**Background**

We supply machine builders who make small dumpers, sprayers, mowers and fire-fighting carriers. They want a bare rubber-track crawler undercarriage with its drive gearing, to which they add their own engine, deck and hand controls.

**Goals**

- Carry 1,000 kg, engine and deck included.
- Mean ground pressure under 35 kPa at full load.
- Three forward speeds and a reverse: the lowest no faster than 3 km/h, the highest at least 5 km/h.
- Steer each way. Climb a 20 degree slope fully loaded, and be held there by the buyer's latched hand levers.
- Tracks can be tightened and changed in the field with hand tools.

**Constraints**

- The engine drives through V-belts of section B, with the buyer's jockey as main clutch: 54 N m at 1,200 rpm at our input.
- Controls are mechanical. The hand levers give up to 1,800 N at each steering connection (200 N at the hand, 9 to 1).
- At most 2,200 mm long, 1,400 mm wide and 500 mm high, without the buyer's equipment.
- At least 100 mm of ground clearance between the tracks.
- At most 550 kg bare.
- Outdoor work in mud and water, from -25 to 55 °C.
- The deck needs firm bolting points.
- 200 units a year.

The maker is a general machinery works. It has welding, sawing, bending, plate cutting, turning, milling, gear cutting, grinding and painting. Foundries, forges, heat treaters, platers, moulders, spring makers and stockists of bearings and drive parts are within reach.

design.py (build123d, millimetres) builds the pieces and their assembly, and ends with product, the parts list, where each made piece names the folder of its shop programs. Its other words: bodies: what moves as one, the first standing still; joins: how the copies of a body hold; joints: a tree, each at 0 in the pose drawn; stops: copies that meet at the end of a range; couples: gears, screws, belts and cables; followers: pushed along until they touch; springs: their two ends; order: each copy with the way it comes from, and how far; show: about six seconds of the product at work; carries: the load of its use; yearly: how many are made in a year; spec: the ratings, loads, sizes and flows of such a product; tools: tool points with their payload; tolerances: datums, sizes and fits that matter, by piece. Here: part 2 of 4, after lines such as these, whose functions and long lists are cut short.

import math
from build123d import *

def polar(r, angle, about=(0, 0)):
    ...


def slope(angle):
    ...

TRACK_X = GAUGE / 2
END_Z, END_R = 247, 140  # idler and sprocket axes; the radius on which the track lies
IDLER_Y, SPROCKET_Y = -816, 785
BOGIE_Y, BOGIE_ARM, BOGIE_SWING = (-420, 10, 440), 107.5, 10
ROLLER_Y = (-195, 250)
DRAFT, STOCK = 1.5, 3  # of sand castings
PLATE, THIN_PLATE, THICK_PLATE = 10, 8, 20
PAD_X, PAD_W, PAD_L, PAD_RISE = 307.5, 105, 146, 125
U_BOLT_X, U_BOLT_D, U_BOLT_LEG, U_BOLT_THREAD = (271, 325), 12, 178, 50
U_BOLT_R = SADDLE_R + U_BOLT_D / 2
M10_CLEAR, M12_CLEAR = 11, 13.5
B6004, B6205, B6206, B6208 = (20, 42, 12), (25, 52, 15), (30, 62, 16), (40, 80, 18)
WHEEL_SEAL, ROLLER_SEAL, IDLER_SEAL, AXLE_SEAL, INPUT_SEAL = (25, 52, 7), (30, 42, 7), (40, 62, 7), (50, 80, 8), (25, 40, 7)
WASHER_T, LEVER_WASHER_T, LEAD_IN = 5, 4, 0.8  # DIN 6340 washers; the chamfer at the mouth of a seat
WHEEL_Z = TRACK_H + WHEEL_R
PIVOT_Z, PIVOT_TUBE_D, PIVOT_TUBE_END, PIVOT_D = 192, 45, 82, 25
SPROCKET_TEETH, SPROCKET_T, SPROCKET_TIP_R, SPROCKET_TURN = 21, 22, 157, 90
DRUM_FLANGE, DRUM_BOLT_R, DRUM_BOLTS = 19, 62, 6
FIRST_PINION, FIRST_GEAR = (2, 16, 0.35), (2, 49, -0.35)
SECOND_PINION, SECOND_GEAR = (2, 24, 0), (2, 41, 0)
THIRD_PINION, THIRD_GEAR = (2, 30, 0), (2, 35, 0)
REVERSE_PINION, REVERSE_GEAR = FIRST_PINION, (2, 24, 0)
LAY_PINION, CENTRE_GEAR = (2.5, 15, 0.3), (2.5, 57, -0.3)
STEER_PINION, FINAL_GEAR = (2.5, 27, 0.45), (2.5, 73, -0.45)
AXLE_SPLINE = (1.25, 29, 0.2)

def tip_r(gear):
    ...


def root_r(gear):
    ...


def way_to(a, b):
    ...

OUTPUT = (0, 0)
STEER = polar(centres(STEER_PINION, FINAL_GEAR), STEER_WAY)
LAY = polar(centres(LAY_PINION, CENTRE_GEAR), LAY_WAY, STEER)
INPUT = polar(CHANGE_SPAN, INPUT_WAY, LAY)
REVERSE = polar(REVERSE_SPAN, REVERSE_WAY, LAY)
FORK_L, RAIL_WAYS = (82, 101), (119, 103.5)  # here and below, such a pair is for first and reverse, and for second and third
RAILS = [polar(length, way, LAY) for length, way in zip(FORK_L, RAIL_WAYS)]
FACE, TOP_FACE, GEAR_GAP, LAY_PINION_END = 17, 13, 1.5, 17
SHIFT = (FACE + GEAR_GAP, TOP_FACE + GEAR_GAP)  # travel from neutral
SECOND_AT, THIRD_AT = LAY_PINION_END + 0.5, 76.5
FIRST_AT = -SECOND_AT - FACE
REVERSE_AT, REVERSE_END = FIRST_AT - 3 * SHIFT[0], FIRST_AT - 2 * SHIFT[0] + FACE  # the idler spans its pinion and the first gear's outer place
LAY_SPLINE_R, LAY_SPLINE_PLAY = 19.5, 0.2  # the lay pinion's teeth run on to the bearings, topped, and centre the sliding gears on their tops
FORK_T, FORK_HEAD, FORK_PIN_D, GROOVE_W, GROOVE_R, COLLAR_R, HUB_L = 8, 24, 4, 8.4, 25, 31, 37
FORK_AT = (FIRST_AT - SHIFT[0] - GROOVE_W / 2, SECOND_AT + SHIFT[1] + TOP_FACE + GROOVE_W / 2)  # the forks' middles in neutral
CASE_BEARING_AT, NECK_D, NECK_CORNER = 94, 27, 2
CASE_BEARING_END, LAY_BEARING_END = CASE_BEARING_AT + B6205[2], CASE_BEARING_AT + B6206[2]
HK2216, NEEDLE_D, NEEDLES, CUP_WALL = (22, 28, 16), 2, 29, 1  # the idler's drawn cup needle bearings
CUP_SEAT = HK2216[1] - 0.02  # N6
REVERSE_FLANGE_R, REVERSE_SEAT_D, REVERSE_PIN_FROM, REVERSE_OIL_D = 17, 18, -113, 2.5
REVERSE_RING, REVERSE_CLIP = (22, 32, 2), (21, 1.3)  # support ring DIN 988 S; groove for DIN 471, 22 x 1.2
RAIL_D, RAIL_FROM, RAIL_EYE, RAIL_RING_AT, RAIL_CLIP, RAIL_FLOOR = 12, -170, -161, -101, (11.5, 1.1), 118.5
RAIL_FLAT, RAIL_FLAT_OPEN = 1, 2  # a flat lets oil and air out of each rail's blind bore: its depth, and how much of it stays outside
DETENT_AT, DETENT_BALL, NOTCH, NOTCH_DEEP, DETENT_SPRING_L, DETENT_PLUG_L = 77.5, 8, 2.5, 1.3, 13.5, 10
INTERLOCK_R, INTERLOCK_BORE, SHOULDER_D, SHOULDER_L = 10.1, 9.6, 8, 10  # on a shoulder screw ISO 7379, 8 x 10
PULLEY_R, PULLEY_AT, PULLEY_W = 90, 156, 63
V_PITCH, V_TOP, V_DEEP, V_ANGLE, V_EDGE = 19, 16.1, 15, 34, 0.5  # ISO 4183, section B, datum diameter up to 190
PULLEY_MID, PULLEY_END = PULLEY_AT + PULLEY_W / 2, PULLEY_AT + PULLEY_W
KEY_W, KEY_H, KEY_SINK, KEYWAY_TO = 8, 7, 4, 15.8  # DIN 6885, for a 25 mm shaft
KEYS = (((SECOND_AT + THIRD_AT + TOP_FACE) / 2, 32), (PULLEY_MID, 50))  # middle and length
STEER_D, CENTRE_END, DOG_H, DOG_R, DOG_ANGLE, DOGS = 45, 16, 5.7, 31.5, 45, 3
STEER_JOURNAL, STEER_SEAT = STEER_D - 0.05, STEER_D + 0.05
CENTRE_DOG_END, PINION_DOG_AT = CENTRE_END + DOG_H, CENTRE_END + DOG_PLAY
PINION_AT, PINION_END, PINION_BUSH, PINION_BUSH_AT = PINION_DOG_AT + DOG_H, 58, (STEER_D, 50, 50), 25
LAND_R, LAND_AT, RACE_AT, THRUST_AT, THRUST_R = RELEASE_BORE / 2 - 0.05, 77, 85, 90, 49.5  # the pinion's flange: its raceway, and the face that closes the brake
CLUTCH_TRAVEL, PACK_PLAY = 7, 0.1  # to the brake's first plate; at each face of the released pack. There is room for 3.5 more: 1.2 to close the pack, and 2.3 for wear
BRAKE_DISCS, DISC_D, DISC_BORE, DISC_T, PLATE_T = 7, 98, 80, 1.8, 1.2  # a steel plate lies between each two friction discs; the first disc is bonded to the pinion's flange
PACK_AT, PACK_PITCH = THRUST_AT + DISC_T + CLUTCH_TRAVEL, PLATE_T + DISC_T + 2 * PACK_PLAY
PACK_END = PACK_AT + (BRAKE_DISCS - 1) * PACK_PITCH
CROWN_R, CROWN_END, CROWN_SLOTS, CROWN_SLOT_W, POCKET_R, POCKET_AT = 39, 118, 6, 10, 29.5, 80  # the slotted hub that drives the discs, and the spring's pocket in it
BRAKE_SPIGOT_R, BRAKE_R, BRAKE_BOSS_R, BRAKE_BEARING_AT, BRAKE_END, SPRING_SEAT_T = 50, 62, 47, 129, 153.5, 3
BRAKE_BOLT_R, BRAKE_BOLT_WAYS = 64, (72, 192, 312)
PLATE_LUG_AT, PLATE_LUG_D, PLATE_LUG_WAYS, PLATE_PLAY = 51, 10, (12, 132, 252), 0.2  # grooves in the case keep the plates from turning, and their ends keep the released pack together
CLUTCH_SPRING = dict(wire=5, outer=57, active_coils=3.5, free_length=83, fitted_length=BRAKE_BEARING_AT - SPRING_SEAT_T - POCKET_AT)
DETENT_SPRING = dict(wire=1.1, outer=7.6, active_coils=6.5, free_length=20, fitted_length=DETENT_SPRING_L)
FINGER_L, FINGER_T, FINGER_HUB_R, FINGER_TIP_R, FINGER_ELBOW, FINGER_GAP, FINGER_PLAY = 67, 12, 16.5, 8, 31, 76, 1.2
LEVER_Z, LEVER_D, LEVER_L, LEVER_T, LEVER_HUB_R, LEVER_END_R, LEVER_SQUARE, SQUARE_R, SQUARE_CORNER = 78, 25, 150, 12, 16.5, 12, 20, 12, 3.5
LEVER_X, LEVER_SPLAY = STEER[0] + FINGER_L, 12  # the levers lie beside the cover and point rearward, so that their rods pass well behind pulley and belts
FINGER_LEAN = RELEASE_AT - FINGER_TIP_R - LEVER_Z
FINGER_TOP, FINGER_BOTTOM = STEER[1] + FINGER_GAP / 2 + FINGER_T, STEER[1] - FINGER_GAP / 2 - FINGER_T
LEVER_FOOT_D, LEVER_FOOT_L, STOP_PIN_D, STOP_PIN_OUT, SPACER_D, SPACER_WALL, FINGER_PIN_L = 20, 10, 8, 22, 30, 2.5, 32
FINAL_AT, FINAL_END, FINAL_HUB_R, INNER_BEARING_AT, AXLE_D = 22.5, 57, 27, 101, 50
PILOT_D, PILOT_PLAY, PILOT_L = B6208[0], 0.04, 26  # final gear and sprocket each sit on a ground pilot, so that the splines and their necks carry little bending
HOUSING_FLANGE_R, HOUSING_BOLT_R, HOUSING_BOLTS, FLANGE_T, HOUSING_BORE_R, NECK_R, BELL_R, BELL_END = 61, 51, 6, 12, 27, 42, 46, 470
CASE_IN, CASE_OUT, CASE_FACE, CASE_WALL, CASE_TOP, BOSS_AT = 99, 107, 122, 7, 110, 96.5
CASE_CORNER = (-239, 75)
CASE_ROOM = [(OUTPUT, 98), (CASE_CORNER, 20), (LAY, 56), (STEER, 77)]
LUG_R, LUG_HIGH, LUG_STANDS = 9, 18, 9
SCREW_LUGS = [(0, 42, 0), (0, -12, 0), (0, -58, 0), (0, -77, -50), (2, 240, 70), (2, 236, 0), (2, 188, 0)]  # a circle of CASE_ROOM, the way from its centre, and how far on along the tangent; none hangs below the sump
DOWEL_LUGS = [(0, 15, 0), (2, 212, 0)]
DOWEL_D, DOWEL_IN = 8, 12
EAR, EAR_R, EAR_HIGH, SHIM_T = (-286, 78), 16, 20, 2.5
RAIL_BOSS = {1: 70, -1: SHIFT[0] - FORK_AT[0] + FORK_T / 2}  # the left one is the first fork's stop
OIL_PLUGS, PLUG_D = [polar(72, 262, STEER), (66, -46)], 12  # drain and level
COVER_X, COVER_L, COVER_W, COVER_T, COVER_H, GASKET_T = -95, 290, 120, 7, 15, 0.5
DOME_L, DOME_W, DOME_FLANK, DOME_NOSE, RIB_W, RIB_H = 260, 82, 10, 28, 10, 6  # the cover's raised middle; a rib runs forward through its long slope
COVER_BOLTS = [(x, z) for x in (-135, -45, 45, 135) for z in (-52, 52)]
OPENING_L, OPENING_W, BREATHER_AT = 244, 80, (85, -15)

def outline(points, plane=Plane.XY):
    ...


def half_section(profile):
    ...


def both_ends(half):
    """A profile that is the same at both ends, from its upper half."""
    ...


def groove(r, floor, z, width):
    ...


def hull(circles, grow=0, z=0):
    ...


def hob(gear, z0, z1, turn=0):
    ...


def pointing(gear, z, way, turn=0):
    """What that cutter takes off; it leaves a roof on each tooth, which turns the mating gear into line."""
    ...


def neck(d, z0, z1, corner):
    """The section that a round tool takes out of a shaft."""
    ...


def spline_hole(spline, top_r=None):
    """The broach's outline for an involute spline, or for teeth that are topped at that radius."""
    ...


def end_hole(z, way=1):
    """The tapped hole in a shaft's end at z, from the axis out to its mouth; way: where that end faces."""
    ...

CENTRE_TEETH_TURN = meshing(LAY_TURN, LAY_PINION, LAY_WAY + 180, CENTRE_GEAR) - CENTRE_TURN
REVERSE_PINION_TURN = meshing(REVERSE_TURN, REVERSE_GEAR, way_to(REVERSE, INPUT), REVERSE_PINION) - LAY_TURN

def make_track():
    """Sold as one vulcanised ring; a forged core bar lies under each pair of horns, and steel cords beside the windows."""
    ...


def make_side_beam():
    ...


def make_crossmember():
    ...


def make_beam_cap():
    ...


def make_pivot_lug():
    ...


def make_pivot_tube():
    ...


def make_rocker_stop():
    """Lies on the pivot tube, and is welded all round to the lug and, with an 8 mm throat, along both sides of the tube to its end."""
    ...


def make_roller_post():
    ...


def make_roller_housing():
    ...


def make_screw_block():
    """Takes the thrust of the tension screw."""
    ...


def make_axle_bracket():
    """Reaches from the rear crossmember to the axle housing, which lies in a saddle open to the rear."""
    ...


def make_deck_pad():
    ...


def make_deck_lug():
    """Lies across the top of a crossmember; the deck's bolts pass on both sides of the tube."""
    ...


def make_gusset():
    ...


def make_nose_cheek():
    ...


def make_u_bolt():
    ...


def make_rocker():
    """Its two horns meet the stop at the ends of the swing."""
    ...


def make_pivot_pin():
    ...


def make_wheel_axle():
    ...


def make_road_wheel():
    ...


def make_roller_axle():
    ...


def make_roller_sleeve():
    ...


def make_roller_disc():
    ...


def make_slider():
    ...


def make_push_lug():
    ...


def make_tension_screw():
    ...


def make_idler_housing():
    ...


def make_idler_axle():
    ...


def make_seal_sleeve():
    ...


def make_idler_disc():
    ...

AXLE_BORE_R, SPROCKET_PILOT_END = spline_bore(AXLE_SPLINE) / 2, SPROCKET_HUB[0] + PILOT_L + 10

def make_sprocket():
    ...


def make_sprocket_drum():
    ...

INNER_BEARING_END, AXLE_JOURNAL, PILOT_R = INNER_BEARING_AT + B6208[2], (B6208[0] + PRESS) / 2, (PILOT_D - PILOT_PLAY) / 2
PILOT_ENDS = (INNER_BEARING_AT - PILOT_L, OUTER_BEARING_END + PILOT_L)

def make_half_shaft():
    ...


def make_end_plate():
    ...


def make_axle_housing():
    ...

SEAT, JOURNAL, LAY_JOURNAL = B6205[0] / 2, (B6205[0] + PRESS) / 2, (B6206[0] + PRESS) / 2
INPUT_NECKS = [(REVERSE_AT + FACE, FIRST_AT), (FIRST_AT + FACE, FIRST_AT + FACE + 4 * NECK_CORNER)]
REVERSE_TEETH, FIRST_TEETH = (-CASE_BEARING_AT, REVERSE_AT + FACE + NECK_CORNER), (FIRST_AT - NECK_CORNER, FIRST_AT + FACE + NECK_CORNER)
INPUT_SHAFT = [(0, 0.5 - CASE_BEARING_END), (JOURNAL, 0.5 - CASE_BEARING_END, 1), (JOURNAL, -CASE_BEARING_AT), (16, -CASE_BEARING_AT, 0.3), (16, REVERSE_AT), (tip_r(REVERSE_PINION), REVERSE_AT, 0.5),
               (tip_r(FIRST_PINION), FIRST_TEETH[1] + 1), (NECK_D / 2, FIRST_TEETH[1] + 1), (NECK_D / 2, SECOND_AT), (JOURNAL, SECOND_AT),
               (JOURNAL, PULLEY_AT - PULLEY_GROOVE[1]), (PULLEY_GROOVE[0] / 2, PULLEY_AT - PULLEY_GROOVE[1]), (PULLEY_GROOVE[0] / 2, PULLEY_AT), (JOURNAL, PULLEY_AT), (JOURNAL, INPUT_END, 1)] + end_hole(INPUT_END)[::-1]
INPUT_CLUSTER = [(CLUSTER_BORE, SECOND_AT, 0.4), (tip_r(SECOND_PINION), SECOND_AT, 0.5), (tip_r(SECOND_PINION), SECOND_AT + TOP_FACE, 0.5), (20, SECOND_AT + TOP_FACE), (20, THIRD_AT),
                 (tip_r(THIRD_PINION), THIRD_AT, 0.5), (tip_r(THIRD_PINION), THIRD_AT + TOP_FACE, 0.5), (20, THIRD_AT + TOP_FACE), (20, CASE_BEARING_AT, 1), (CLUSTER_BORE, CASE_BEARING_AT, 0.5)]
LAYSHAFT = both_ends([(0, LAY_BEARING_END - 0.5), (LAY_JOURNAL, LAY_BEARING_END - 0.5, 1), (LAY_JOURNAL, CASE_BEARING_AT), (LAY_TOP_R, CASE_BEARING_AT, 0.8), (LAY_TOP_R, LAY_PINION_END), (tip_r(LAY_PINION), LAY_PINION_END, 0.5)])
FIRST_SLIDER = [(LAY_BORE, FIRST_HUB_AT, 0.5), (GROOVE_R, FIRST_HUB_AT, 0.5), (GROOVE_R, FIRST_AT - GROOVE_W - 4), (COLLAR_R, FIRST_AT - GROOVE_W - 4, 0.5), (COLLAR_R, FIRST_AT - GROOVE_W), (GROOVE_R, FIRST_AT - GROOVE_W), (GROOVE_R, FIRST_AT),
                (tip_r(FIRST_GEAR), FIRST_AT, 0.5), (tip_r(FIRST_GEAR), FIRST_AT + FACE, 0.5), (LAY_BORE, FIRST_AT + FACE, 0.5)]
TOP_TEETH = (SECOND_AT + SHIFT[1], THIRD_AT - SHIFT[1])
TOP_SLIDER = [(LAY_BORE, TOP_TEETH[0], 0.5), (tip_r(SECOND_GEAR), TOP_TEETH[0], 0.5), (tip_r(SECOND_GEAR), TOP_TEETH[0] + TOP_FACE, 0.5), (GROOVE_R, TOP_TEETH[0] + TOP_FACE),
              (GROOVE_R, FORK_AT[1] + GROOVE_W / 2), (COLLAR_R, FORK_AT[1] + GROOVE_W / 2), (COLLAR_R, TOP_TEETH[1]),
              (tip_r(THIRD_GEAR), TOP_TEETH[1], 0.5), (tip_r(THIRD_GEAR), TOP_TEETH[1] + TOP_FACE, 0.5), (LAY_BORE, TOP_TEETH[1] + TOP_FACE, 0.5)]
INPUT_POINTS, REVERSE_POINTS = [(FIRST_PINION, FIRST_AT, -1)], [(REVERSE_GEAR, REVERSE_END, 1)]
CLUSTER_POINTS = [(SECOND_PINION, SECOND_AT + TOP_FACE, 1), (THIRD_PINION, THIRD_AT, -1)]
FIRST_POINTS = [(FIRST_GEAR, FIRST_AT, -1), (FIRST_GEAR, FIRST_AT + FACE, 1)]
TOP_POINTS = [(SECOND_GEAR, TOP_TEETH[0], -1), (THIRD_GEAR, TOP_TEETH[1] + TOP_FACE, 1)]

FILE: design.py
REVERSE_IDLER = [(CUP_SEAT / 2, REVERSE_AT, 0.6), (tip_r(REVERSE_GEAR), REVERSE_AT, 0.5), (tip_r(REVERSE_GEAR), REVERSE_END, 0.5), (CUP_SEAT / 2, REVERSE_END, 0.6)]
REVERSE_OIL_WAY = Plane((*polar(root_r(REVERSE_GEAR), 180 / REVERSE_GEAR[1]), (REVERSE_AT + REVERSE_END) / 2), z_dir=(*polar(1, 180 / REVERSE_GEAR[1]), 0))
REVERSE_RING_AT, REVERSE_PILOT_R = REVERSE_END + 0.2, REVERSE_SEAT_D / 2 - 0.02
REVERSE_CLIP_AT = REVERSE_RING_AT + REVERSE_RING[2]
REVERSE_PIN = end_hole(REVERSE_PIN_FROM, -1) + [
    (REVERSE_PILOT_R, REVERSE_PIN_FROM, 0.8), (REVERSE_PILOT_R, -CASE_BEARING_AT), (REVERSE_FLANGE_R, -CASE_BEARING_AT, 0.3), (REVERSE_FLANGE_R, REVERSE_AT - 0.2, 0.5), (HK2216[0] / 2, REVERSE_AT - 0.2),
    *groove(HK2216[0] / 2, REVERSE_CLIP[0] / 2, REVERSE_CLIP_AT, REVERSE_CLIP[1]), (HK2216[0] / 2, REVERSE_CLIP_AT + 4, 0.8), (0, REVERSE_CLIP_AT + 4)]
STEER_END = BRAKE_BEARING_AT + B6208[2] - 0.5
STEERING_SHAFT = both_ends([(0, STEER_END), (AXLE_JOURNAL, STEER_END, 1), (AXLE_JOURNAL, BRAKE_BEARING_AT), (STEER_JOURNAL / 2, BRAKE_BEARING_AT, 0.6),
                            (STEER_JOURNAL / 2, CENTRE_END), (STEER_SEAT / 2, CENTRE_END - 1)])
CENTRE_BLANK = both_ends([(STEER_D / 2, CENTRE_DOG_END, 0.5), (DOG_R, CENTRE_DOG_END), (DOG_R, CENTRE_END), (tip_r(CENTRE_GEAR), CENTRE_END, 0.5)])
STEERING_PINION = [(STEER_D / 2 + 0.5, PINION_DOG_AT, 0.5), (DOG_R, PINION_DOG_AT), (DOG_R, PINION_AT), (tip_r(STEER_PINION), PINION_AT, 0.5), (tip_r(STEER_PINION), PINION_END, 0.5), (DOG_R, PINION_END), (DOG_R, LAND_AT),
                   (LAND_R, LAND_AT, 0.5), (LAND_R, RACE_AT), (THRUST_R, RACE_AT, 0.3), (THRUST_R, THRUST_AT, 0.3), (CROWN_R, THRUST_AT), (CROWN_R, CROWN_END, 0.5), (POCKET_R, CROWN_END, 0.5), (POCKET_R, POCKET_AT),
                   (PINION_BUSH[1] / 2, POCKET_AT, 0.8), (PINION_BUSH[1] / 2, PINION_BUSH_AT), (STEER_D / 2 + 0.5, PINION_BUSH_AT)]
FINAL_PILOT_AT = PILOT_ENDS[0] - 10
FINAL_BLANK = [(AXLE_BORE_R, FINAL_AT, 0.5), (tip_r(FINAL_GEAR), FINAL_AT, 0.8), (tip_r(FINAL_GEAR), FINAL_END, 0.8), (FINAL_HUB_R + 3, FINAL_END), (FINAL_HUB_R, FINAL_END + 3),
               (FINAL_HUB_R, INNER_BEARING_AT, 2), (PILOT_D / 2, INNER_BEARING_AT, 0.5), (PILOT_D / 2, FINAL_PILOT_AT), (AXLE_BORE_R, FINAL_PILOT_AT - 3)]


def keyway():
    return outline([(0, -KEY_W / 2), (KEYWAY_TO, -KEY_W / 2), (KEYWAY_TO, KEY_W / 2), (0, KEY_W / 2)])


def dog_gaps(z):
    """The sectors between a clutch's dogs; one dog lies on x."""
    pitch = 360 / DOGS
    return [outline([(0, 0), *(polar(DOG_R + 4, pitch * k + way) for way in (DOG_ANGLE / 2, pitch / 2, pitch - DOG_ANGLE / 2))], Plane.XY.offset(z)) for k in range(DOGS)]


def make_input_shaft():
    with BuildPart() as shaft:
        revolve(half_section(INPUT_SHAFT), Axis.Z)
        revolve([neck(NECK_D, *span, NECK_CORNER) for span in INPUT_NECKS], Axis.Z, mode=Mode.SUBTRACT)
        add([hob(REVERSE_PINION, *REVERSE_TEETH, REVERSE_PINION_TURN), hob(FIRST_PINION, *FIRST_TEETH)], mode=Mode.SUBTRACT)
        add(pointing(*INPUT_POINTS[0]), mode=Mode.SUBTRACT)
        for middle, length in KEYS:
            with BuildSketch(Plane((SEAT - KEY_SINK, 0, middle), x_dir=(0, 0, 1), z_dir=(1, 0, 0))):
                SlotOverall(length, KEY_W)
            extrude(amount=KEY_H, mode=Mode.SUBTRACT)
    return shaft.part


def make_input_cluster():
    with BuildPart() as gears:
        revolve(half_section(INPUT_CLUSTER), Axis.Z)
        add([hob(SECOND_PINION, SECOND_AT, SECOND_AT + TOP_FACE), hob(THIRD_PINION, THIRD_AT, THIRD_AT + TOP_FACE)], mode=Mode.SUBTRACT)
        for end in CLUSTER_POINTS:
            add(pointing(*end), mode=Mode.SUBTRACT)
        extrude(keyway(), CASE_BEARING_END, mode=Mode.SUBTRACT)
    return gears.part


def make_layshaft():
    with BuildPart() as shaft:
        revolve(half_section(LAYSHAFT), Axis.Z)
        add(hob(LAY_PINION, -CASE_BEARING_AT, CASE_BEARING_AT), mode=Mode.SUBTRACT)
    return shaft.part


def make_first_gear():
    """Slides from first through neutral to reverse."""
    with BuildPart() as gear:
        revolve(half_section(FIRST_SLIDER), Axis.Z)
        add(hob(FIRST_GEAR, FIRST_AT, FIRST_AT + FACE), mode=Mode.SUBTRACT)
        for end in FIRST_POINTS:
            add(pointing(*end), mode=Mode.SUBTRACT)
        extrude(outline(spline_hole(LAY_PINION, LAY_SPLINE_R)), -CASE_IN, mode=Mode.SUBTRACT)
    return gear.part


def make_top_gear_cluster():
    """Slides from neutral to second or third."""
    with BuildPart() as gears:
        revolve(half_section(TOP_SLIDER), Axis.Z)
        add([hob(gear, z, z + TOP_FACE) for gear, z in zip((SECOND_GEAR, THIRD_GEAR), TOP_TEETH)], mode=Mode.SUBTRACT)
        for end in TOP_POINTS:
            add(pointing(*end), mode=Mode.SUBTRACT)
        extrude(outline(spline_hole(LAY_PINION, LAY_SPLINE_R)), CASE_IN, mode=Mode.SUBTRACT)
    return gears.part


def make_reverse_idler_gear():
    """The mesh presses oil through the hole in one gap, to between its needle bearings."""
    with BuildPart() as gear:
        revolve(half_section(REVERSE_IDLER), Axis.Z)
        add(hob(REVERSE_GEAR, REVERSE_AT, REVERSE_END), mode=Mode.SUBTRACT)
        add(pointing(*REVERSE_POINTS[0]), mode=Mode.SUBTRACT)
        with Locations(REVERSE_OIL_WAY):
            Hole(REVERSE_OIL_D / 2, HK2216[0] / 2)
    return gear.part


def make_reverse_pin():
    """A bolt from outside draws its flange against the case."""
    with BuildPart() as pin:
        revolve(half_section(REVERSE_PIN), Axis.Z)
    return pin.part


def make_steering_shaft():
    with BuildPart() as shaft:
        revolve(half_section(STEERING_SHAFT), Axis.Z)
    return shaft.part


def make_centre_gear():
    """Drives the steering pinions by the dogs on its faces; the shaft only carries it."""
    with BuildPart() as gear:
        revolve(half_section(CENTRE_BLANK), Axis.Z)
        add(hob(CENTRE_GEAR, -CENTRE_END, CENTRE_END, CENTRE_TEETH_TURN), mode=Mode.SUBTRACT)
        extrude(dog_gaps(CENTRE_END) + dog_gaps(-CENTRE_DOG_END), DOG_H, mode=Mode.SUBTRACT)
    return gear.part


def make_steering_pinion():
    """Dogs at one end; at the other the flange that closes the brake, and the slotted hub of its discs."""
    with BuildPart() as pinion:
        revolve(half_section(STEERING_PINION), Axis.Z)
        add(hob(STEER_PINION, PINION_AT, PINION_END), mode=Mode.SUBTRACT)
        extrude(dog_gaps(PINION_DOG_AT), DOG_H, mode=Mode.SUBTRACT)
        with BuildSketch(Plane.XY.offset(THRUST_AT)), PolarLocations(CROWN_R, CROWN_SLOTS):
            Rectangle(CROWN_R, CROWN_SLOT_W)
        extrude(amount=CROWN_END - THRUST_AT, mode=Mode.SUBTRACT)
    return pinion.part


def make_final_gear():
    with BuildPart() as gear:
        revolve(half_section(FINAL_BLANK), Axis.Z)
        add(hob(FINAL_GEAR, FINAL_AT, FINAL_END), mode=Mode.SUBTRACT)
        extrude(outline(spline_hole(AXLE_SPLINE)), FINAL_PILOT_AT + 1, mode=Mode.SUBTRACT)
    return gear.part


# ---- Shifting, steering and brakes ----
RAIL_R = RAIL_D / 2 - 0.025
RAIL_CLIP_AT = SHIFT[1] - RAIL_BOSS[-1]  # this circlip is the top rail's stop toward the left
RAIL_FLAT_AT = [RAIL_BOSS[1] - travel - RAIL_FLAT_OPEN for travel in SHIFT]
RAIL_RING = (4.85, 2)  # groove radius and width for an O-ring 9.5 x 1.5
BALL_RISE = RAIL_R + math.sqrt((DETENT_BALL / 2) ** 2 - NOTCH**2)  # the ball rests on its groove's two edges
DETENT_LIFT = RAIL_R + DETENT_BALL / 2 - BALL_RISE
BALL_SEAT = math.sqrt((DETENT_BALL / 2) ** 2 - (DETENT_SPRING["outer"] / 2 - DETENT_SPRING["wire"]) ** 2)
DETENT_TAP_END = 21  # above the rail's axis
INTERLOCK, INTERLOCK_WAY, INTERLOCK_AT = tuple((a + b) / 2 for a, b in zip(*RAILS)), way_to(*RAILS), -CASE_FACE - SHOULDER_L / 2
INTERLOCK_OFFSET = INTERLOCK_R + RAIL_R - math.dist(*RAILS) / 2  # the rail that is in gear holds the disc so far off its screw's axis
INTERLOCK_DISC = both_ends([(INTERLOCK_BORE / 2, SHOULDER_L / 2 - 0.1), (6.5, SHOULDER_L / 2 - 0.1), (INTERLOCK_R, 0.8)])


def rail_profile(k):
    end, notches = RAIL_FLOOR - SHIFT[k], (DETENT_AT - SHIFT[k], DETENT_AT, DETENT_AT + SHIFT[k])
    return [(0, RAIL_FROM), (RAIL_R, RAIL_FROM, 1), *groove(RAIL_R, RAIL_R - NOTCH_DEEP, INTERLOCK_AT - NOTCH, 2 * NOTCH), *groove(RAIL_R, RAIL_RING[0], RAIL_RING_AT - RAIL_RING[1] / 2, RAIL_RING[1]),
            *(groove(RAIL_R, RAIL_CLIP[0] / 2, RAIL_CLIP_AT, RAIL_CLIP[1]) if k else ()),
            *(p for z in notches for p in groove(RAIL_R, RAIL_R - NOTCH_DEEP, z - NOTCH, 2 * NOTCH)), (RAIL_R, end, 0.5), (0, end)]


LEVER_R, LEVER_TOP, LEVER_RING_AT, LEVER_RING = LEVER_D / 2 - 0.025, CASE_TOP + LEVER_T - 0.5, CASE_TOP - 12, (10.9, 2.7)  # groove for an O-ring 21 x 2
LEVER_FOOT_R, LEVER_FOOT = LEVER_FOOT_D / 2 - 0.05, FINGER_BOTTOM - LEVER_FOOT_L  # the lower journal
LEVER_SHAFT = [(0, LEVER_FOOT), (LEVER_FOOT_R, LEVER_FOOT, 0.8), (LEVER_FOOT_R, FINGER_BOTTOM), (SQUARE_R, FINGER_BOTTOM, 0.5), (SQUARE_R, FINGER_TOP), (LEVER_R, FINGER_TOP + 0.6),
               *groove(LEVER_R, LEVER_RING[0], LEVER_RING_AT - LEVER_RING[1] / 2, LEVER_RING[1]), (LEVER_R, CASE_TOP), (SQUARE_R, CASE_TOP), (SQUARE_R, LEVER_TOP, 0.5), (4, LEVER_TOP), (4, LEVER_TOP - 18), (3.4, LEVER_TOP - 18), (3.4, LEVER_TOP - 22), (0, LEVER_TOP - 23.2)]
LEVER_SQUARES, LEVER_EYE, LEVER_EYE_D = [(FINGER_BOTTOM, FINGER_TOP), (CASE_TOP, LEVER_TOP)], polar(LEVER_L, LEVER_SPLAY), 10
FINGER_PIN_AT = FINGER_BOTTOM + FINGER_T / 2  # the lower finger is pinned: it carries the spacer and the upper one, which keeps the shaft from lifting out
BRAKE_FLOOR = BRAKE_BEARING_AT + B6208[2] + 0.2
BRAKE_HOUSING = [(B6208[1] / 2, PACK_END, 0.5), (BRAKE_SPIGOT_R - 0.03, PACK_END, 0.5), (BRAKE_SPIGOT_R - 0.03, CASE_FACE), (BRAKE_R - 2, CASE_FACE), (BRAKE_R - 2, CASE_FACE + FLANGE_T), (BRAKE_BOSS_R, CASE_FACE + FLANGE_T, -3),
                 (BRAKE_BOSS_R, BRAKE_END, 3), (0, BRAKE_END), (0, BRAKE_FLOOR + 1), (30, BRAKE_FLOOR + 1), (30, BRAKE_FLOOR), (B6208[1] / 2, BRAKE_FLOOR)]


def shift_rail(k):
    with BuildPart() as rail:
        revolve(half_section(rail_profile(k)), Axis.Z)
        with Locations(Plane((0, 0, RAIL_EYE), z_dir=(1, 0, 0))):
            Hole(2.5)  # for the pin of the shift linkage
        with Locations(Plane((0, 0, FORK_AT[k]), z_dir=(1, 0, 0))):
            Hole(FORK_PIN_D / 2)
        with Locations((0, RAIL_R - RAIL_FLAT, RAIL_FLAT_AT[k])):
            Box(RAIL_D, RAIL_D, RAIL_FLOOR, align=(Align.CENTER, Align.MIN, Align.MIN), mode=Mode.SUBTRACT)
    return rail.part


def make_shift_rail():
    return shift_rail(0)


def make_top_shift_rail():
    return shift_rail(1)


def shift_fork(k):
    """Its pin lies along the arm, so that it can't tilt on the rail."""
    jaw, back, head = GROOVE_R + 0.4, COLLAR_R + 3, FORK_HEAD / 2
    side = [(-5, back, -3), (18, back, -16), (44, head, -25), (FORK_L[k] + head, head, -10)]
    with BuildPart() as fork:
        with BuildSketch():
            add(outline(both_ends(side)))
            SlotCenterPoint((-10, 0), (0, 0), 2 * jaw, mode=Mode.SUBTRACT)
            with Locations((FORK_L[k], 0)):
                Circle(RAIL_D / 2, mode=Mode.SUBTRACT)
        extrude(amount=FORK_T)
        with Locations(Plane((FORK_L[k], 0, FORK_T / 2), z_dir=(1, 0, 0))):
            Hole(FORK_PIN_D / 2, head + FORK_PIN_D)
    return fork.part


def make_shift_fork():
    return shift_fork(0)


def make_top_shift_fork():
    return shift_fork(1)


def make_interlock_disc():
    """Wider than the gap between the rails: either can leave neutral only by pushing it into the other's groove."""
    with BuildPart() as disc:
        revolve(half_section(INTERLOCK_DISC), Axis.Z)
    return disc.part


def make_lever_shaft():
    with BuildPart() as shaft:
        revolve(half_section(LEVER_SHAFT), Axis.Z)
        for low, high in LEVER_SQUARES:
            with BuildSketch(Plane.XY.offset(low)):
                Circle(LEVER_D)
                Rectangle(LEVER_SQUARE - 0.1, LEVER_SQUARE - 0.1, mode=Mode.SUBTRACT)
            extrude(amount=high - low, mode=Mode.SUBTRACT)
        with Locations(Plane((0, 0, FINGER_PIN_AT), z_dir=(0, 1, 0))):
            Hole(FORK_PIN_D / 2)
    return shaft.part


def make_steering_finger():
    """Two of them are the fork that bears on the release washer; the elbow keeps it clear of the washer's rim and of the final gear."""
    elbow = ((-FINGER_ELBOW, FINGER_LEAN - 0.5), FINGER_TIP_R - 0.5)
    with BuildPart() as finger:
        with BuildSketch() as plan:
            add([hull([((0, 0), FINGER_HUB_R), elbow]), hull([elbow, ((-FINGER_L, FINGER_LEAN), FINGER_TIP_R)])])
            fillet(plan.vertices().sort_by_distance((-FINGER_ELBOW - 4, FINGER_LEAN + FINGER_TIP_R, 0))[0], 3)
            RectangleRounded(LEVER_SQUARE, LEVER_SQUARE, SQUARE_CORNER, mode=Mode.SUBTRACT)
        extrude(amount=FINGER_T)
        with Locations(Plane((0, 0, FINGER_T / 2), z_dir=(0, 1, 0))):
            Hole(FORK_PIN_D / 2)
    return finger.part


def make_finger_spacer():
    with BuildPart() as spacer:
        Cylinder(SPACER_D / 2, FINGER_GAP)
        Hole(SPACER_D / 2 - SPACER_WALL)
    return spacer.part


def make_steering_lever():
    """The steering rod's ball joint is bolted in its eye, above on one side and below on the other; released, its flank rests on a pin."""
    with BuildPart() as lever:
        with BuildSketch():
            add(hull([((0, 0), LEVER_HUB_R), (LEVER_EYE, LEVER_END_R)]))
            RectangleRounded(LEVER_SQUARE, LEVER_SQUARE, SQUARE_CORNER, mode=Mode.SUBTRACT)
            with Locations(LEVER_EYE):
                Circle(LEVER_EYE_D / 2, mode=Mode.SUBTRACT)
        extrude(amount=LEVER_T)
    return lever.part


def make_brake_plate():
    with BuildPart() as plate:
        with BuildSketch():
            Circle(BRAKE_SPIGOT_R - 2 * PLATE_PLAY)
            with PolarLocations(PLATE_LUG_AT, len(PLATE_LUG_WAYS)):
                Circle(PLATE_LUG_D / 2 - PLATE_PLAY)
            Circle(DISC_BORE / 2, mode=Mode.SUBTRACT)
        extrude(amount=PLATE_T)
    return plate.part


def make_spring_seat():
    """Takes the slip between the clutch spring and the bearing while the pinion stands."""
    with BuildPart() as seat:
        with BuildSketch():
            Circle(POCKET_R - 0.5)
            Circle(STEER_D / 2 + 0.2, mode=Mode.SUBTRACT)
        extrude(amount=SPRING_SEAT_T)
    return seat.part


def brake_flange(z):
    lobes = [hull([((0, 0), 40), (polar(BRAKE_BOLT_R, way), 11)], z=z) for way in range(0, 360, 120)]
    return Face(Wire.make_circle(BRAKE_R, Plane.XY.offset(z))).fuse(*lobes).clean().face()


def make_brake_housing():
    """The end of its spigot is the brake's last face."""
    with BuildPart() as housing:
        extrude(brake_flange(CASE_FACE), FLANGE_T, dir=(0, 0, 1))
        Hole(BRAKE_SPIGOT_R)
        revolve(half_section(BRAKE_HOUSING), Axis.Z)
        with PolarLocations(BRAKE_BOLT_R, len(BRAKE_BOLT_WAYS)):
            Hole(M10_CLEAR / 2)
    return housing.part


def coil_spring(sizes):
    with BuildPart() as spring:
        Cylinder(sizes["outer"] / 2, sizes["fitted_length"], align=(Align.CENTER, Align.CENTER, Align.MIN))
        Hole(sizes["outer"] / 2 - sizes["wire"])
    return spring.part


def make_clutch_spring():
    return coil_spring(CLUTCH_SPRING)


def make_detent_spring():
    return coil_spring(DETENT_SPRING)


# ---- Pulley, case and cover ----
V_MIDDLES, V_FLOOR = [PULLEY_MID + k * V_PITCH for k in (-1, 0, 1)], V_TOP - 2 * V_DEEP * slope(V_ANGLE / 2)
PULLEY_RIM_R = PULLEY_R - V_DEEP - 7
PULLEY = [(SEAT, PULLEY_AT, 0.5), (23, PULLEY_AT), (24, PULLEY_AT + 12, -4), (PULLEY_RIM_R - 1, PULLEY_AT + 12, -4), (PULLEY_RIM_R, PULLEY_AT), (PULLEY_R, PULLEY_AT, 1),
          *(p for z in V_MIDDLES for p in ((PULLEY_R, z - V_TOP / 2, V_EDGE), (PULLEY_R - V_DEEP, z - V_FLOOR / 2), (PULLEY_R - V_DEEP, z + V_FLOOR / 2), (PULLEY_R, z + V_TOP / 2, V_EDGE))),
          (PULLEY_R, PULLEY_END, 1), (PULLEY_RIM_R, PULLEY_END), (PULLEY_RIM_R - 2, PULLEY_AT + 22, -5), (25, PULLEY_AT + 22, -5), (23, PULLEY_END), (SEAT, PULLEY_END, 0.5)]


def make_pulley():
    with BuildPart() as pulley:
        revolve(half_section(PULLEY), Axis.Z)
        extrude(keyway(), PULLEY_END, mode=Mode.SUBTRACT)
    return pulley.part


def lug_place(circle, way, along, stands=LUG_STANDS):
    centre, r = CASE_ROOM[circle]
    return polar(along, way + 90, polar(r + CASE_WALL + stands, way, centre))


def disc(centre, r, z):
    return Face(Wire.make_circle(r, Plane((*centre, z))))


def patch(x0, x1, y0, y1, z, r=4):
    return outline([(x0, y0, -r), (x1, y0, -r), (x1, y1, -r), (x0, y1, -r)], Plane.XY.offset(z))


def drafted(face, to):
    """The face drawn out along z to that height, narrowing as it goes."""
    rise = to - face.center().Z
    return Solid.extrude_taper(face if face.normal_at().Z * rise > 0 else -face, (0, 0, rise), DRAFT)


HOUSING_HOLES = [polar(HOUSING_BOLT_R, 360 * k / HOUSING_BOLTS) for k in range(HOUSING_BOLTS)]
BRAKE_HOLES = [polar(BRAKE_BOLT_R, way, STEER) for way in BRAKE_BOLT_WAYS]
PLATE_GROOVES = [polar(PLATE_LUG_AT, way, STEER) for way in PLATE_LUG_WAYS]
LEVER_FLANK = LEVER_SPLAY - math.degrees(math.asin((LEVER_HUB_R - LEVER_END_R) / LEVER_L))
STOP_PIN = polar(STOP_PIN_OUT, LEVER_FLANK, polar(LEVER_HUB_R + STOP_PIN_D / 2, LEVER_FLANK + 90, (LEVER_X, LEVER_Z)))
CASE_SEATS = [(INPUT, B6205[1], CASE_BEARING_END + 0.15, INPUT_SEAL[1]), (LAY, B6206[1], LAY_BEARING_END + 0.15, 46)]  # centre, diameter, floor, and the relief in it for the inner ring
REVERSE_FLOOR, REVERSE_FACE_D, RAIL_FACE_D, PASSAGE_D, LEVER_FLOOR = 1 - REVERSE_PIN_FROM, 40, 28, 70, LEVER_FOOT - 1
FLANGE_TAP, PLUG_TAP, COVER_TAP, INTERLOCK_TAP, STOP_PIN_IN = 21.5, 28, 31, 13, 12  # depths
DOWELS = [lug_place(*lug) for lug in DOWEL_LUGS]
DOWEL_WAY, DOWEL_SLOT = way_to(*DOWELS), DOWEL_D + 1


def case_opening():
    return patch(COVER_X - OPENING_L / 2, COVER_X + OPENING_L / 2, 70, CASE_TOP + 30, -STOCK)


def case_room(side):
    """The inside of one half, which a core forms; side is 1 for the pulley's side."""
    top, wall = CASE_TOP + 2 * STOCK, CASE_IN + 1
    with BuildPart() as room:
        add(drafted(hull(CASE_ROOM, z=-STOCK), CASE_IN))
        fillet(room.faces().sort_by(Axis.Z)[-1].edges(), 4)
        bosses = [(disc(OUTPUT, 45, wall), BOSS_AT), (disc(STEER, BRAKE_SPIGOT_R + 10, wall), BOSS_AT), *((disc(centre, d / 2 + 7, wall), CASE_BEARING_AT) for centre, d, *_ in CASE_SEATS),
                  (patch(LEVER_X - 18, LEVER_X + 17, FINGER_TOP + FINGER_PLAY, top, wall), LEVER_Z - 17), (patch(LEVER_X - 17, LEVER_X + 17, LEVER_FLOOR - 15, FINGER_BOTTOM - FINGER_PLAY, wall), LEVER_Z - 17),
                  (hull([(RAILS[0], 11), (RAILS[1], 11), ((RAILS[1][0] + 4, top), 13), ((RAILS[0][0] - 30, top), 13), ((RAILS[0][0] - 30, RAILS[0][1] + 2), 11)], z=wall), RAIL_BOSS[side] - (STOCK if side < 0 else 0))]
        if side < 0:
            bosses.append((disc(REVERSE, REVERSE_FLANGE_R + 2, wall), CASE_BEARING_AT - STOCK))
        add([drafted(*boss) for boss in bosses], mode=Mode.SUBTRACT)
        add(drafted(case_opening(), OPENING_W / 2))
    return room.part


def case_body(side):
    """The outside of one half with its machining stock, lying on its joint face."""
    face, top = CASE_FACE + STOCK, CASE_TOP + 2 * STOCK
    with BuildPart() as case:
        add(drafted(hull(CASE_ROOM, CASE_WALL, -STOCK), CASE_OUT))
        fillet(case.faces().sort_by(Axis.Z)[-1].edges(), 11)
        pads = [disc(OUTPUT, HOUSING_FLANGE_R + 2, CASE_IN), disc(STEER, BRAKE_R + 2, CASE_IN), hull([(STEER, 35), (INPUT, 35), (LAY, 40)], z=CASE_IN),
                hull([(OUTPUT, 40), (BRAKE_HOLES[0], 10), (STEER, 40)], z=CASE_IN),
                *(hull([(STEER, 42), (hole, 12)], z=CASE_IN) for hole in BRAKE_HOLES), hull([(RAILS[1], 14), (RAILS[0], 14), (REVERSE, 19)], z=CASE_IN - 4),
                hull([(STEER, 32), (OIL_PLUGS[0], 14)], z=-STOCK)]
        if side < 0:
            pads.append(hull([(OUTPUT, 30), (OIL_PLUGS[1], 12)], z=CASE_IN - 4))
        add([drafted(pad, face) for pad in pads])
        seats = [(COVER_X - COVER_L / 2 - 1, COVER_X + COVER_L / 2 + 1, COVER_W / 2 + 1), (LEVER_X - 21, STOP_PIN[0] + 11, STOP_PIN[1] + 10), (RAILS[0][0] - 14, RAILS[1][0] + 14, DETENT_AT + 12)]
        add([drafted(patch(x0, x1, 74, top, -STOCK, 2), reach) for x0, x1, reach in seats])
        add([drafted(hull([(lug_place(*lug), LUG_R + 1), (lug_place(*lug, -5), LUG_R + 4)], z=-STOCK), LUG_HIGH) for lug in SCREW_LUGS + DOWEL_LUGS])
        add(drafted(hull([(EAR, EAR_R), ((CASE_CORNER[0] - 10, EAR[1] - 6), EAR_R + 6)], z=-STOCK), EAR_HIGH))
    return case.part


def case_bores(side):
    """The holes along z, as (centre, diameter, from, to)."""
    out = CASE_FACE + 1
    bores = [(OUTPUT, B6208[1], INNER_BEARING_AT, out), (OUTPUT, PASSAGE_D, BOSS_AT - 1, out), (STEER, 2 * BRAKE_SPIGOT_R, BOSS_AT - 1, out), (EAR, M12_CLEAR, -1, EAR_HIGH + 1)]
    bores += [bore for centre, d, floor, relief in CASE_SEATS for bore in ((centre, d, CASE_BEARING_AT - 5, floor), (centre, relief, CASE_IN, out if side > 0 and centre == INPUT else floor + 1))]
    bores += [(centre, PLATE_LUG_D, PACK_AT, out) for centre in PLATE_GROOVES]
    bores += [(hole, d, CASE_FACE - depth, out) for hole in HOUSING_HOLES + BRAKE_HOLES for d, depth in ((10, FLANGE_TAP), (8.5, FLANGE_TAP + 2.5))]
    bores += [(lug_place(*lug), 8 if side > 0 else 9, -1, LUG_HIGH + 1) for lug in SCREW_LUGS] + [(dowel, d, -1, DOWEL_IN + more) for dowel in DOWELS for d, more in ((DOWEL_D, 0.5), (DOWEL_D - 0.2, 1))]
    bores += [(rail, RAIL_D, 60, RAIL_FLOOR if side > 0 else out) for rail in RAILS]
    if side > 0:
        return bores
    bores += [(REVERSE, d, 80, end) for d, end in ((REVERSE_FACE_D, CASE_BEARING_AT), (REVERSE_SEAT_D, REVERSE_FLOOR), (M12_CLEAR, out))]
    bores += [(INTERLOCK, d, CASE_FACE - depth, out) for d, depth in ((6, INTERLOCK_TAP), (5, INTERLOCK_TAP + 3))]
    return bores + [(plug, d, CASE_FACE - depth, out) for plug in OIL_PLUGS for d, depth in ((PLUG_D, PLUG_TAP), (PLUG_D - 1.5, PLUG_TAP + 3))] + [(rail, RAIL_FACE_D, 60, RAIL_BOSS[side]) for rail in RAILS]

def top_bores(side):
    """The holes down from the cover's face, as (x, z, diameter, the height at which they end)."""
    bores = [(COVER_X + x, z, d, CASE_TOP - depth) for x, z in COVER_BOLTS if z > 0 for d, depth in ((8, COVER_TAP), (6.8, COVER_TAP + 4))]
    bores += [(LEVER_X, LEVER_Z, LEVER_D, FINGER_TOP), (LEVER_X, LEVER_Z, LEVER_FOOT_D, LEVER_FLOOR), (*STOP_PIN, STOP_PIN_D, CASE_TOP - STOP_PIN_IN - 0.5)]
    if side > 0:
        bores += [(x, DETENT_AT, d, end) for x, y in RAILS for d, end in ((8.5, y), (10, y + DETENT_TAP_END))]
    return bores


def case_mouths(side):
    """The seats that have a lead-in, as (diameter, plane of the mouth, looking in)."""
    inside = [(centre, d, CASE_BEARING_AT) for centre, d, *_ in CASE_SEATS] + [(rail, RAIL_D, RAIL_BOSS[side]) for rail in RAILS] + [(dowel, DOWEL_D, 0) for dowel in DOWELS] + [(REVERSE, REVERSE_SEAT_D, CASE_BEARING_AT)] * (side < 0)
    outside = [(OUTPUT, B6208[1]), (STEER, 2 * BRAKE_SPIGOT_R)] + [(INPUT, INPUT_SEAL[1])] * (side > 0)
    return ([(d, Plane((*centre, z))) for centre, d, z in inside] + [(d, Plane((*centre, CASE_FACE), z_dir=(0, 0, -1))) for centre, d in outside]
            + [(LEVER_D, Plane((LEVER_X, CASE_TOP, LEVER_Z), z_dir=(0, -1, 0)))])


def case_half(side):
    with BuildPart() as case:
        add(case_body(side))
        add(case_room(side), mode=Mode.SUBTRACT)
        with Locations((0, CASE_TOP, 0)):
            Box(800, 400, CASE_FACE, align=(Align.CENTER, Align.MAX, Align.MIN), mode=Mode.INTERSECT)
        add([Solid.make_cylinder(d / 2, z1 - z0, Plane((*centre, z0))) for centre, d, z0, z1 in case_bores(side)], mode=Mode.SUBTRACT)
        add([Solid.make_cylinder(d / 2, CASE_TOP + 1 - end, Plane((x, end, z), z_dir=(0, 1, 0))) for x, z, d, end in top_bores(side)], mode=Mode.SUBTRACT)
        add([Solid.make_cone(d / 2 + LEAD_IN, d / 2 - LEAD_IN, 2 * LEAD_IN, mouth) for d, mouth in case_mouths(side)], mode=Mode.SUBTRACT)
        if side < 0:
            with BuildSketch(), Locations(DOWELS[1]):
                SlotOverall(DOWEL_SLOT, DOWEL_D, rotation=DOWEL_WAY)  # the second dowel only sets the angle
            extrude(amount=DOWEL_IN + 0.5, mode=Mode.SUBTRACT)
    return case.part


def make_right_case():
    return case_half(1)


def make_left_case():
    with BuildPart() as case:
        add(case_half(-1))
        mirror(about=Plane.XY, mode=Mode.REPLACE)
    return case.part


def cover_casting():
    with BuildPart() as cover:
        add(drafted(patch(-COVER_L / 2, COVER_L / 2, -COVER_W / 2, COVER_W / 2, -STOCK, 9), COVER_T))
        with BuildSketch(Plane.XY.offset(COVER_T)):
            RectangleRounded(DOME_L, DOME_W, 12)
        with BuildSketch(Plane.XY.offset(COVER_H)), Locations(((DOME_NOSE - DOME_FLANK) / 2, 0)):
            RectangleRounded(DOME_L - DOME_NOSE - DOME_FLANK, DOME_W - 2 * DOME_FLANK, 8)
        loft()
        with BuildSketch(Plane.XY.offset(COVER_T)), Locations((-DOME_L / 2 + DOME_FLANK, 0)):
            SlotOverall(2 * DOME_NOSE - DOME_FLANK, RIB_W)
        extrude(amount=RIB_H, taper=20)
    return cover.part


def make_cover():
    with BuildPart() as cover:
        add(cover_casting())
        split(bisect_by=Plane.XY)
        with Locations(*COVER_BOLTS):
            Hole(4.5)
        with Locations(BREATHER_AT):
            Hole(PLUG_D / 2)
    return cover.part


def make_cover_gasket():
    with BuildPart() as gasket:
        with BuildSketch():
            RectangleRounded(COVER_L, COVER_W, 9)
            RectangleRounded(OPENING_L + 4, OPENING_W, 8, mode=Mode.SUBTRACT)
            with Locations(*COVER_BOLTS):
                Circle(4.5, mode=Mode.SUBTRACT)
        extrude(amount=GASKET_T)
    return gasket.part


# ---- Standard parts ----
def turned(profile):
    with BuildPart() as part:
        revolve(half_section(profile), Axis.Z)
    return part.part


def ring(bore, outside, length):
    return turned([(bore / 2, 0), (outside / 2, 0), (outside / 2, length), (bore / 2, length)])


def raceway(r, width):
    return [(r, 0.3 * width), (r - 1, 0.4 * width), (r - 1, 0.6 * width), (r, 0.7 * width)]


def inner_ring(bearing):
    bore, outside, width = bearing
    race = (bore + 0.32 * (outside - bore)) / 2
    return turned([(bore / 2, 0, 0.6), (race, 0), *raceway(race, width), (race, width), (bore / 2, width, 0.6)])


def outer_ring(bearing):
    """With the balls, which lie in the inner ring's raceway, and the shields, which stand back from its faces."""
    bore, outside, width = bearing
    race, shield = (outside - 0.32 * (outside - bore)) / 2, (bore + 0.32 * (outside - bore)) / 2 + 0.05
    return turned([(race, 0), (outside / 2, 0, 0.6), (outside / 2, width, 0.6), (race, width), (race, width - 0.3), (shield, width - 0.3), *raceway(shield, width)[::-1], (shield, 0.3), (race, 0.3)])


def make_needle_bearing_cup():
    bore, outside, width = HK2216
    with BuildPart() as cup:
        Cylinder(outside / 2, width)
        fillet(cup.edges().filter_by(GeomType.CIRCLE), 0.8 * CUP_WALL)  # drawn and rolled over
        Cylinder(outside / 2 - CUP_WALL, width - 2 * CUP_WALL, mode=Mode.SUBTRACT)
        Cylinder(bore / 2 + 0.2 * NEEDLE_D, width, mode=Mode.SUBTRACT)  # the lips keep the cage in
    return Pos(0, 0, width / 2) * cup.part


def make_needle_bearing_needles():
    bore, _, width = HK2216
    middle, room = (bore + NEEDLE_D) / 2, width - 2 * CUP_WALL
    with BuildPart() as needles:
        Cylinder(middle + 0.25 * NEEDLE_D, room - 0.2)  # the cage
        Cylinder(middle - 0.2 * NEEDLE_D, room, mode=Mode.SUBTRACT)
        with PolarLocations(middle, NEEDLES):
            Cylinder(NEEDLE_D / 2 - 0.01, room - 0.4 * NEEDLE_D - 0.6)
    return Pos(0, 0, width / 2) * needles.part


def friction_disc():
    """A steel core with inner lugs, faced on both sides with oil-running friction paper."""
    with BuildPart() as facing:
        with BuildSketch():
            Circle(DISC_D / 2)
            Circle(DISC_BORE / 2, mode=Mode.SUBTRACT)
            with PolarLocations(CROWN_R - 1, CROWN_SLOTS):
                RectangleRounded(10, CROWN_SLOT_W - 0.2, 1)
        extrude(amount=DISC_T)
    return facing.part


def lip_seal(seal):
    """Its air side is at z = 0."""
    r, h, w = seal[0] / 2, (seal[1] - seal[0]) / 2, seal[2]
    case = [(0.93, 0), (1, 0.1), (1, 0.9), (0.93, 1), (0.76, 1), (0.72, 0.28)]
    lip = [(0.3, 0.28), (0.38, 0.66), (0.3, 0.95), (0.23, 0.95), (0, 0.72), (0.205, 0.28), (0, 0.1), (0, 0.04), (0.22, 0)]
    return turned([(r + a * h, b * w) for a, b in case] + [(r + a * w, b * w) for a, b in lip])


def o_ring(groove_r, cord):
    with BuildPart() as seal:
        Torus(groove_r + cord / 2 - 0.15, cord / 2)
    return seal.part


def circlip(groove_d, back, lug, t):
    """DIN 471 on a shaft; with negative back and lug, DIN 472 in a bore."""
    r, big = groove_d / 2, abs(lug)
    with BuildPart() as clip:
        with BuildSketch():
            Circle(max(r, r + back))
            Circle(min(r, r + back), mode=Mode.SUBTRACT)
            with Locations(*[polar(r + 0.55 * lug, -90 + way * math.degrees(big / (r + 0.55 * lug))) for way in (-1, 1)]):
                Circle(0.45 * big - 0.02)
                Circle(0.2 * big, mode=Mode.SUBTRACT)
            Rectangle(big, 2 * r + big, align=(Align.CENTER, Align.MAX), mode=Mode.SUBTRACT)
        extrude(amount=t)
    return clip.part


HEX = {8: (13, 5.3, 6.8), 10: (16, 6.4, 8.4), 12: (18, 7.5, 10.8), 20: (30, 12.5, 18)}  # across flats, head, nut


def hexagon(af, z0, z1):
    with BuildPart(mode=Mode.PRIVATE) as head:
        revolve(half_section([(0, z0), (af / 2, z0), (0.58 * af, z0 + 0.05 * af), (0.58 * af, z1 - 0.05 * af), (af / 2, z1), (0, z1)]), Axis.Z)
        with BuildSketch(Plane.XY.offset(z0)):
            RegularPolygon(af / 2, 6, major_radius=False)
        extrude(amount=z1 - z0, mode=Mode.INTERSECT)
    return head.part


def shank(d, length):
    return half_section([(0, -length), (d / 2, -length, 0.6), (d / 2, 0), (0, 0)])


def hex_bolt(d, length):
    with BuildPart() as bolt:
        add(hexagon(HEX[d][0], 0, HEX[d][1]))
        revolve(shank(d, length), Axis.Z)
    return bolt.part


def socket_screw(d, length, head_d, key, depth):
    """A cap screw or, with no head, a set screw."""
    top = d if head_d else 0
    with BuildPart() as screw:
        revolve(shank(d, length), Axis.Z)
        if head_d:
            Cylinder(head_d / 2, top, align=(Align.CENTER, Align.CENTER, Align.MIN))
        with BuildSketch(Plane.XY.offset(top)):
            RegularPolygon(key / 2, 6, major_radius=False)
        extrude(amount=-depth, mode=Mode.SUBTRACT)
    return screw.part


def hex_nut(d, collar=0):
    af, _, height = HEX[d]
    with BuildPart() as nut:
        add(hexagon(af, 0, height))
        if collar:
            revolve(half_section([(0, height), (0.47 * af, height), (0.4 * af, height + collar), (0, height + collar)]), Axis.Z)
        Hole(d / 2)
    return nut.part


def screw_plug(cap=0):
    """DIN 910, M12 x 1.5; with a cap, a breather."""
    with BuildPart() as plug:
        revolve(half_section([(0, -12), (PLUG_D / 2, -12, 0.8), (PLUG_D / 2, 0), (8.5, 0), (8.5, 3), (0, 3)]), Axis.Z)
        add(hexagon(13, 3, 9))
        if cap:
            revolve(half_section([(0, 9), (6, 9), (6, 9 + cap, 1), (0, 9 + cap)]), Axis.Z)
    return plug.part


def grease_nipple():
    with BuildPart() as nipple:
        revolve(half_section([(0, -5.5), (3, -5.5, 0.5), (3, 3), (2.2, 5.5), (3.25, 7.5), (2, 10), (0, 10)]), Axis.Z)
        add(hexagon(7, 0, 3))
    return nipple.part


def parallel_key(length):
    with BuildPart() as key:
        with BuildSketch():
            SlotOverall(length, KEY_W)
        extrude(amount=KEY_H)
    return key.part


def dowel(d, length):
    return turned([(0, 0), (d / 2, 0, d / 10), (d / 2, length, d / 10), (0, length)])


def spring_pin(d, length, wall=0.8, taper=0.75, slot=0.48):
    """ISO 8752, as it sits in its hole."""
    with BuildPart() as pin:
        with Locations((0, 0, -length / 2)):
            Cylinder(d / 2, length)
            chamfer(pin.edges().filter_by(GeomType.CIRCLE), taper, 0.5 * wall)
            Cylinder(d / 2 - wall, length, mode=Mode.SUBTRACT)
        with Locations((0, -d / 2, -length / 2)):
            Box(slot, d, length, mode=Mode.SUBTRACT)
    return pin.part


def shoulder_screw():
    """ISO 7379, 8 x 10, M6; its shoulder seats at z = 0."""
    top = SHOULDER_L + 5.5
    with BuildPart() as screw:
        revolve(half_section([(0, -11), (3, -11, 0.6), (3, -2.6), (2.3, -2.6), (2.3, 0), (SHOULDER_D / 2, 0, 0.2), (SHOULDER_D / 2, SHOULDER_L), (6.5, SHOULDER_L), (6.5, top, 0.5), (0, top)]), Axis.Z)
        with BuildSketch(Plane.XY.offset(top)):
            RegularPolygon(2, 6, major_radius=False)
        extrude(amount=-3.3, mode=Mode.SUBTRACT)
    return screw.part


def ball(d):
    with BuildPart() as part:
        Sphere(d / 2)
    return part.part


# ---- Places ----
SIDES = (-1, 1)  # left and right
BOGIES = [(side, y) for side in SIDES for y in BOGIE_Y]
WHEELS = [(side, y + way * BOGIE_ARM) for side, y in BOGIES for way in SIDES]
ROLLERS = [(side, y) for side in SIDES for y in ROLLER_Y]
RAIL_SHIFT = (SHIFT[0], 0)  # first gear is engaged


def across(x, y, z, way=1, turn=0):
    """Lays a piece's z along way * x, and its x along +y turned toward +z."""
    return Plane((x, y, z), x_dir=(0, *polar(1, turn)), z_dir=(way, 0, 0)).location


def along(x, y, z, way=1):
    """Lays a piece's z along way * y, with its y up."""
    return Plane((x, y, z), x_dir=(-way, 0, 0), z_dir=(0, way, 0)).location


def upright(x, y, z, way=1, flip=1):
    """Stands a piece's z along flip * z, with its x along way * y."""
    return Plane((x, y, z), x_dir=(0, way, 0), z_dir=(0, 0, flip)).location


def in_box(centre, x=0, way=1, turn=0):
    return across(x, SPROCKET_Y + centre[0], END_Z + centre[1], way, turn)


def on_box(x, lengthwise, height, flip=1):
    return upright(x, SPROCKET_Y + lengthwise, END_Z + height, 1, flip)


def pairs(stations, z, at=0, way=1, turn=0):
    """Both ends of each station's axis, at that distance from the track's middle."""
    return [across(side * TRACK_X + end * at, y, z, end * way, turn) for side, y in stations for end in SIDES]


def middles(stations, z, at=0):
    return [across(side * TRACK_X + at, y, z) for side, y in stations]


IDLERS, SPROCKETS = [(side, IDLER_Y) for side in SIDES], [(side, SPROCKET_Y) for side in SIDES]
BOGIE_AXES = [(side, y + dy, z) for side, y in BOGIES for dy, z in ((-BOGIE_ARM, WHEEL_Z), (0, PIVOT_Z), (BOGIE_ARM, WHEEL_Z))]
DRUM_HOLES = [polar(DRUM_BOLT_R, SPROCKET_TURN + 360 * k / DRUM_BOLTS) for k in range(DRUM_BOLTS)]
U_BOLT_LEGS = [(side * x, SPROCKET_Y + way * U_BOLT_R) for side in SIDES for x in U_BOLT_X for way in SIDES]
PAD_TOP, CHEEK_AT, COVER_AT = END_Z + PAD_RISE + PLATE, EAR_HIGH + SHIM_T, CASE_TOP + GASKET_T
PLATES_AT = [PACK_AT + k * PACK_PITCH for k in range(BRAKE_DISCS - 1)]
DISCS_AT = [THRUST_AT] + [x + PLATE_T + PACK_PLAY for x in PLATES_AT]

if __name__ == "__main__":
    track, beam, crossmember, beam_cap, pivot_lug, pivot_tube, rocker_stop = make_track(), make_side_beam(), make_crossmember(), make_beam_cap(), make_pivot_lug(), make_pivot_tube(), make_rocker_stop()
    roller_post, roller_housing, screw_block, bracket, pad, gusset, cheek, u_bolt = make_roller_post(), make_roller_housing(), make_screw_block(), make_axle_bracket(), make_deck_pad(), make_gusset(), make_nose_cheek(), make_u_bolt()
    rocker, pivot_pin, wheel_axle, wheel, roller_axle, roller_disc = make_rocker(), make_pivot_pin(), make_wheel_axle(), make_road_wheel(), make_roller_axle(), make_roller_disc()
    slider, push_lug, tension_screw, idler_housing, idler_axle, sleeve, idler_disc = make_slider(), make_push_lug(), make_tension_screw(), make_idler_housing(), make_idler_axle(), make_seal_sleeve(), make_idler_disc()
    sprocket, drum, half_shaft, end_plate, axle_housing, final_gear = make_sprocket(), make_sprocket_drum(), make_half_shaft(), make_end_plate(), make_axle_housing(), make_final_gear()
    pinion, brake_housing, brake_plate, spring_seat, clutch_spring, detent_spring = make_steering_pinion(), make_brake_housing(), make_brake_plate(), make_spring_seat(), make_clutch_spring(), make_detent_spring()
    lever_shaft, finger, spacer, lever, roller_sleeve, deck_lug = make_lever_shaft(), make_steering_finger(), make_finger_spacer(), make_steering_lever(), make_roller_sleeve(), make_deck_lug()
    inner, outer = ({size: make(size) for size in (B6004, B6205, B6206, B6208)} for make in (inner_ring, outer_ring))
    wheel_seal, roller_seal, idler_seal, axle_seal = lip_seal(WHEEL_SEAL), lip_seal(ROLLER_SEAL), lip_seal(IDLER_SEAL), lip_seal(AXLE_SEAL)
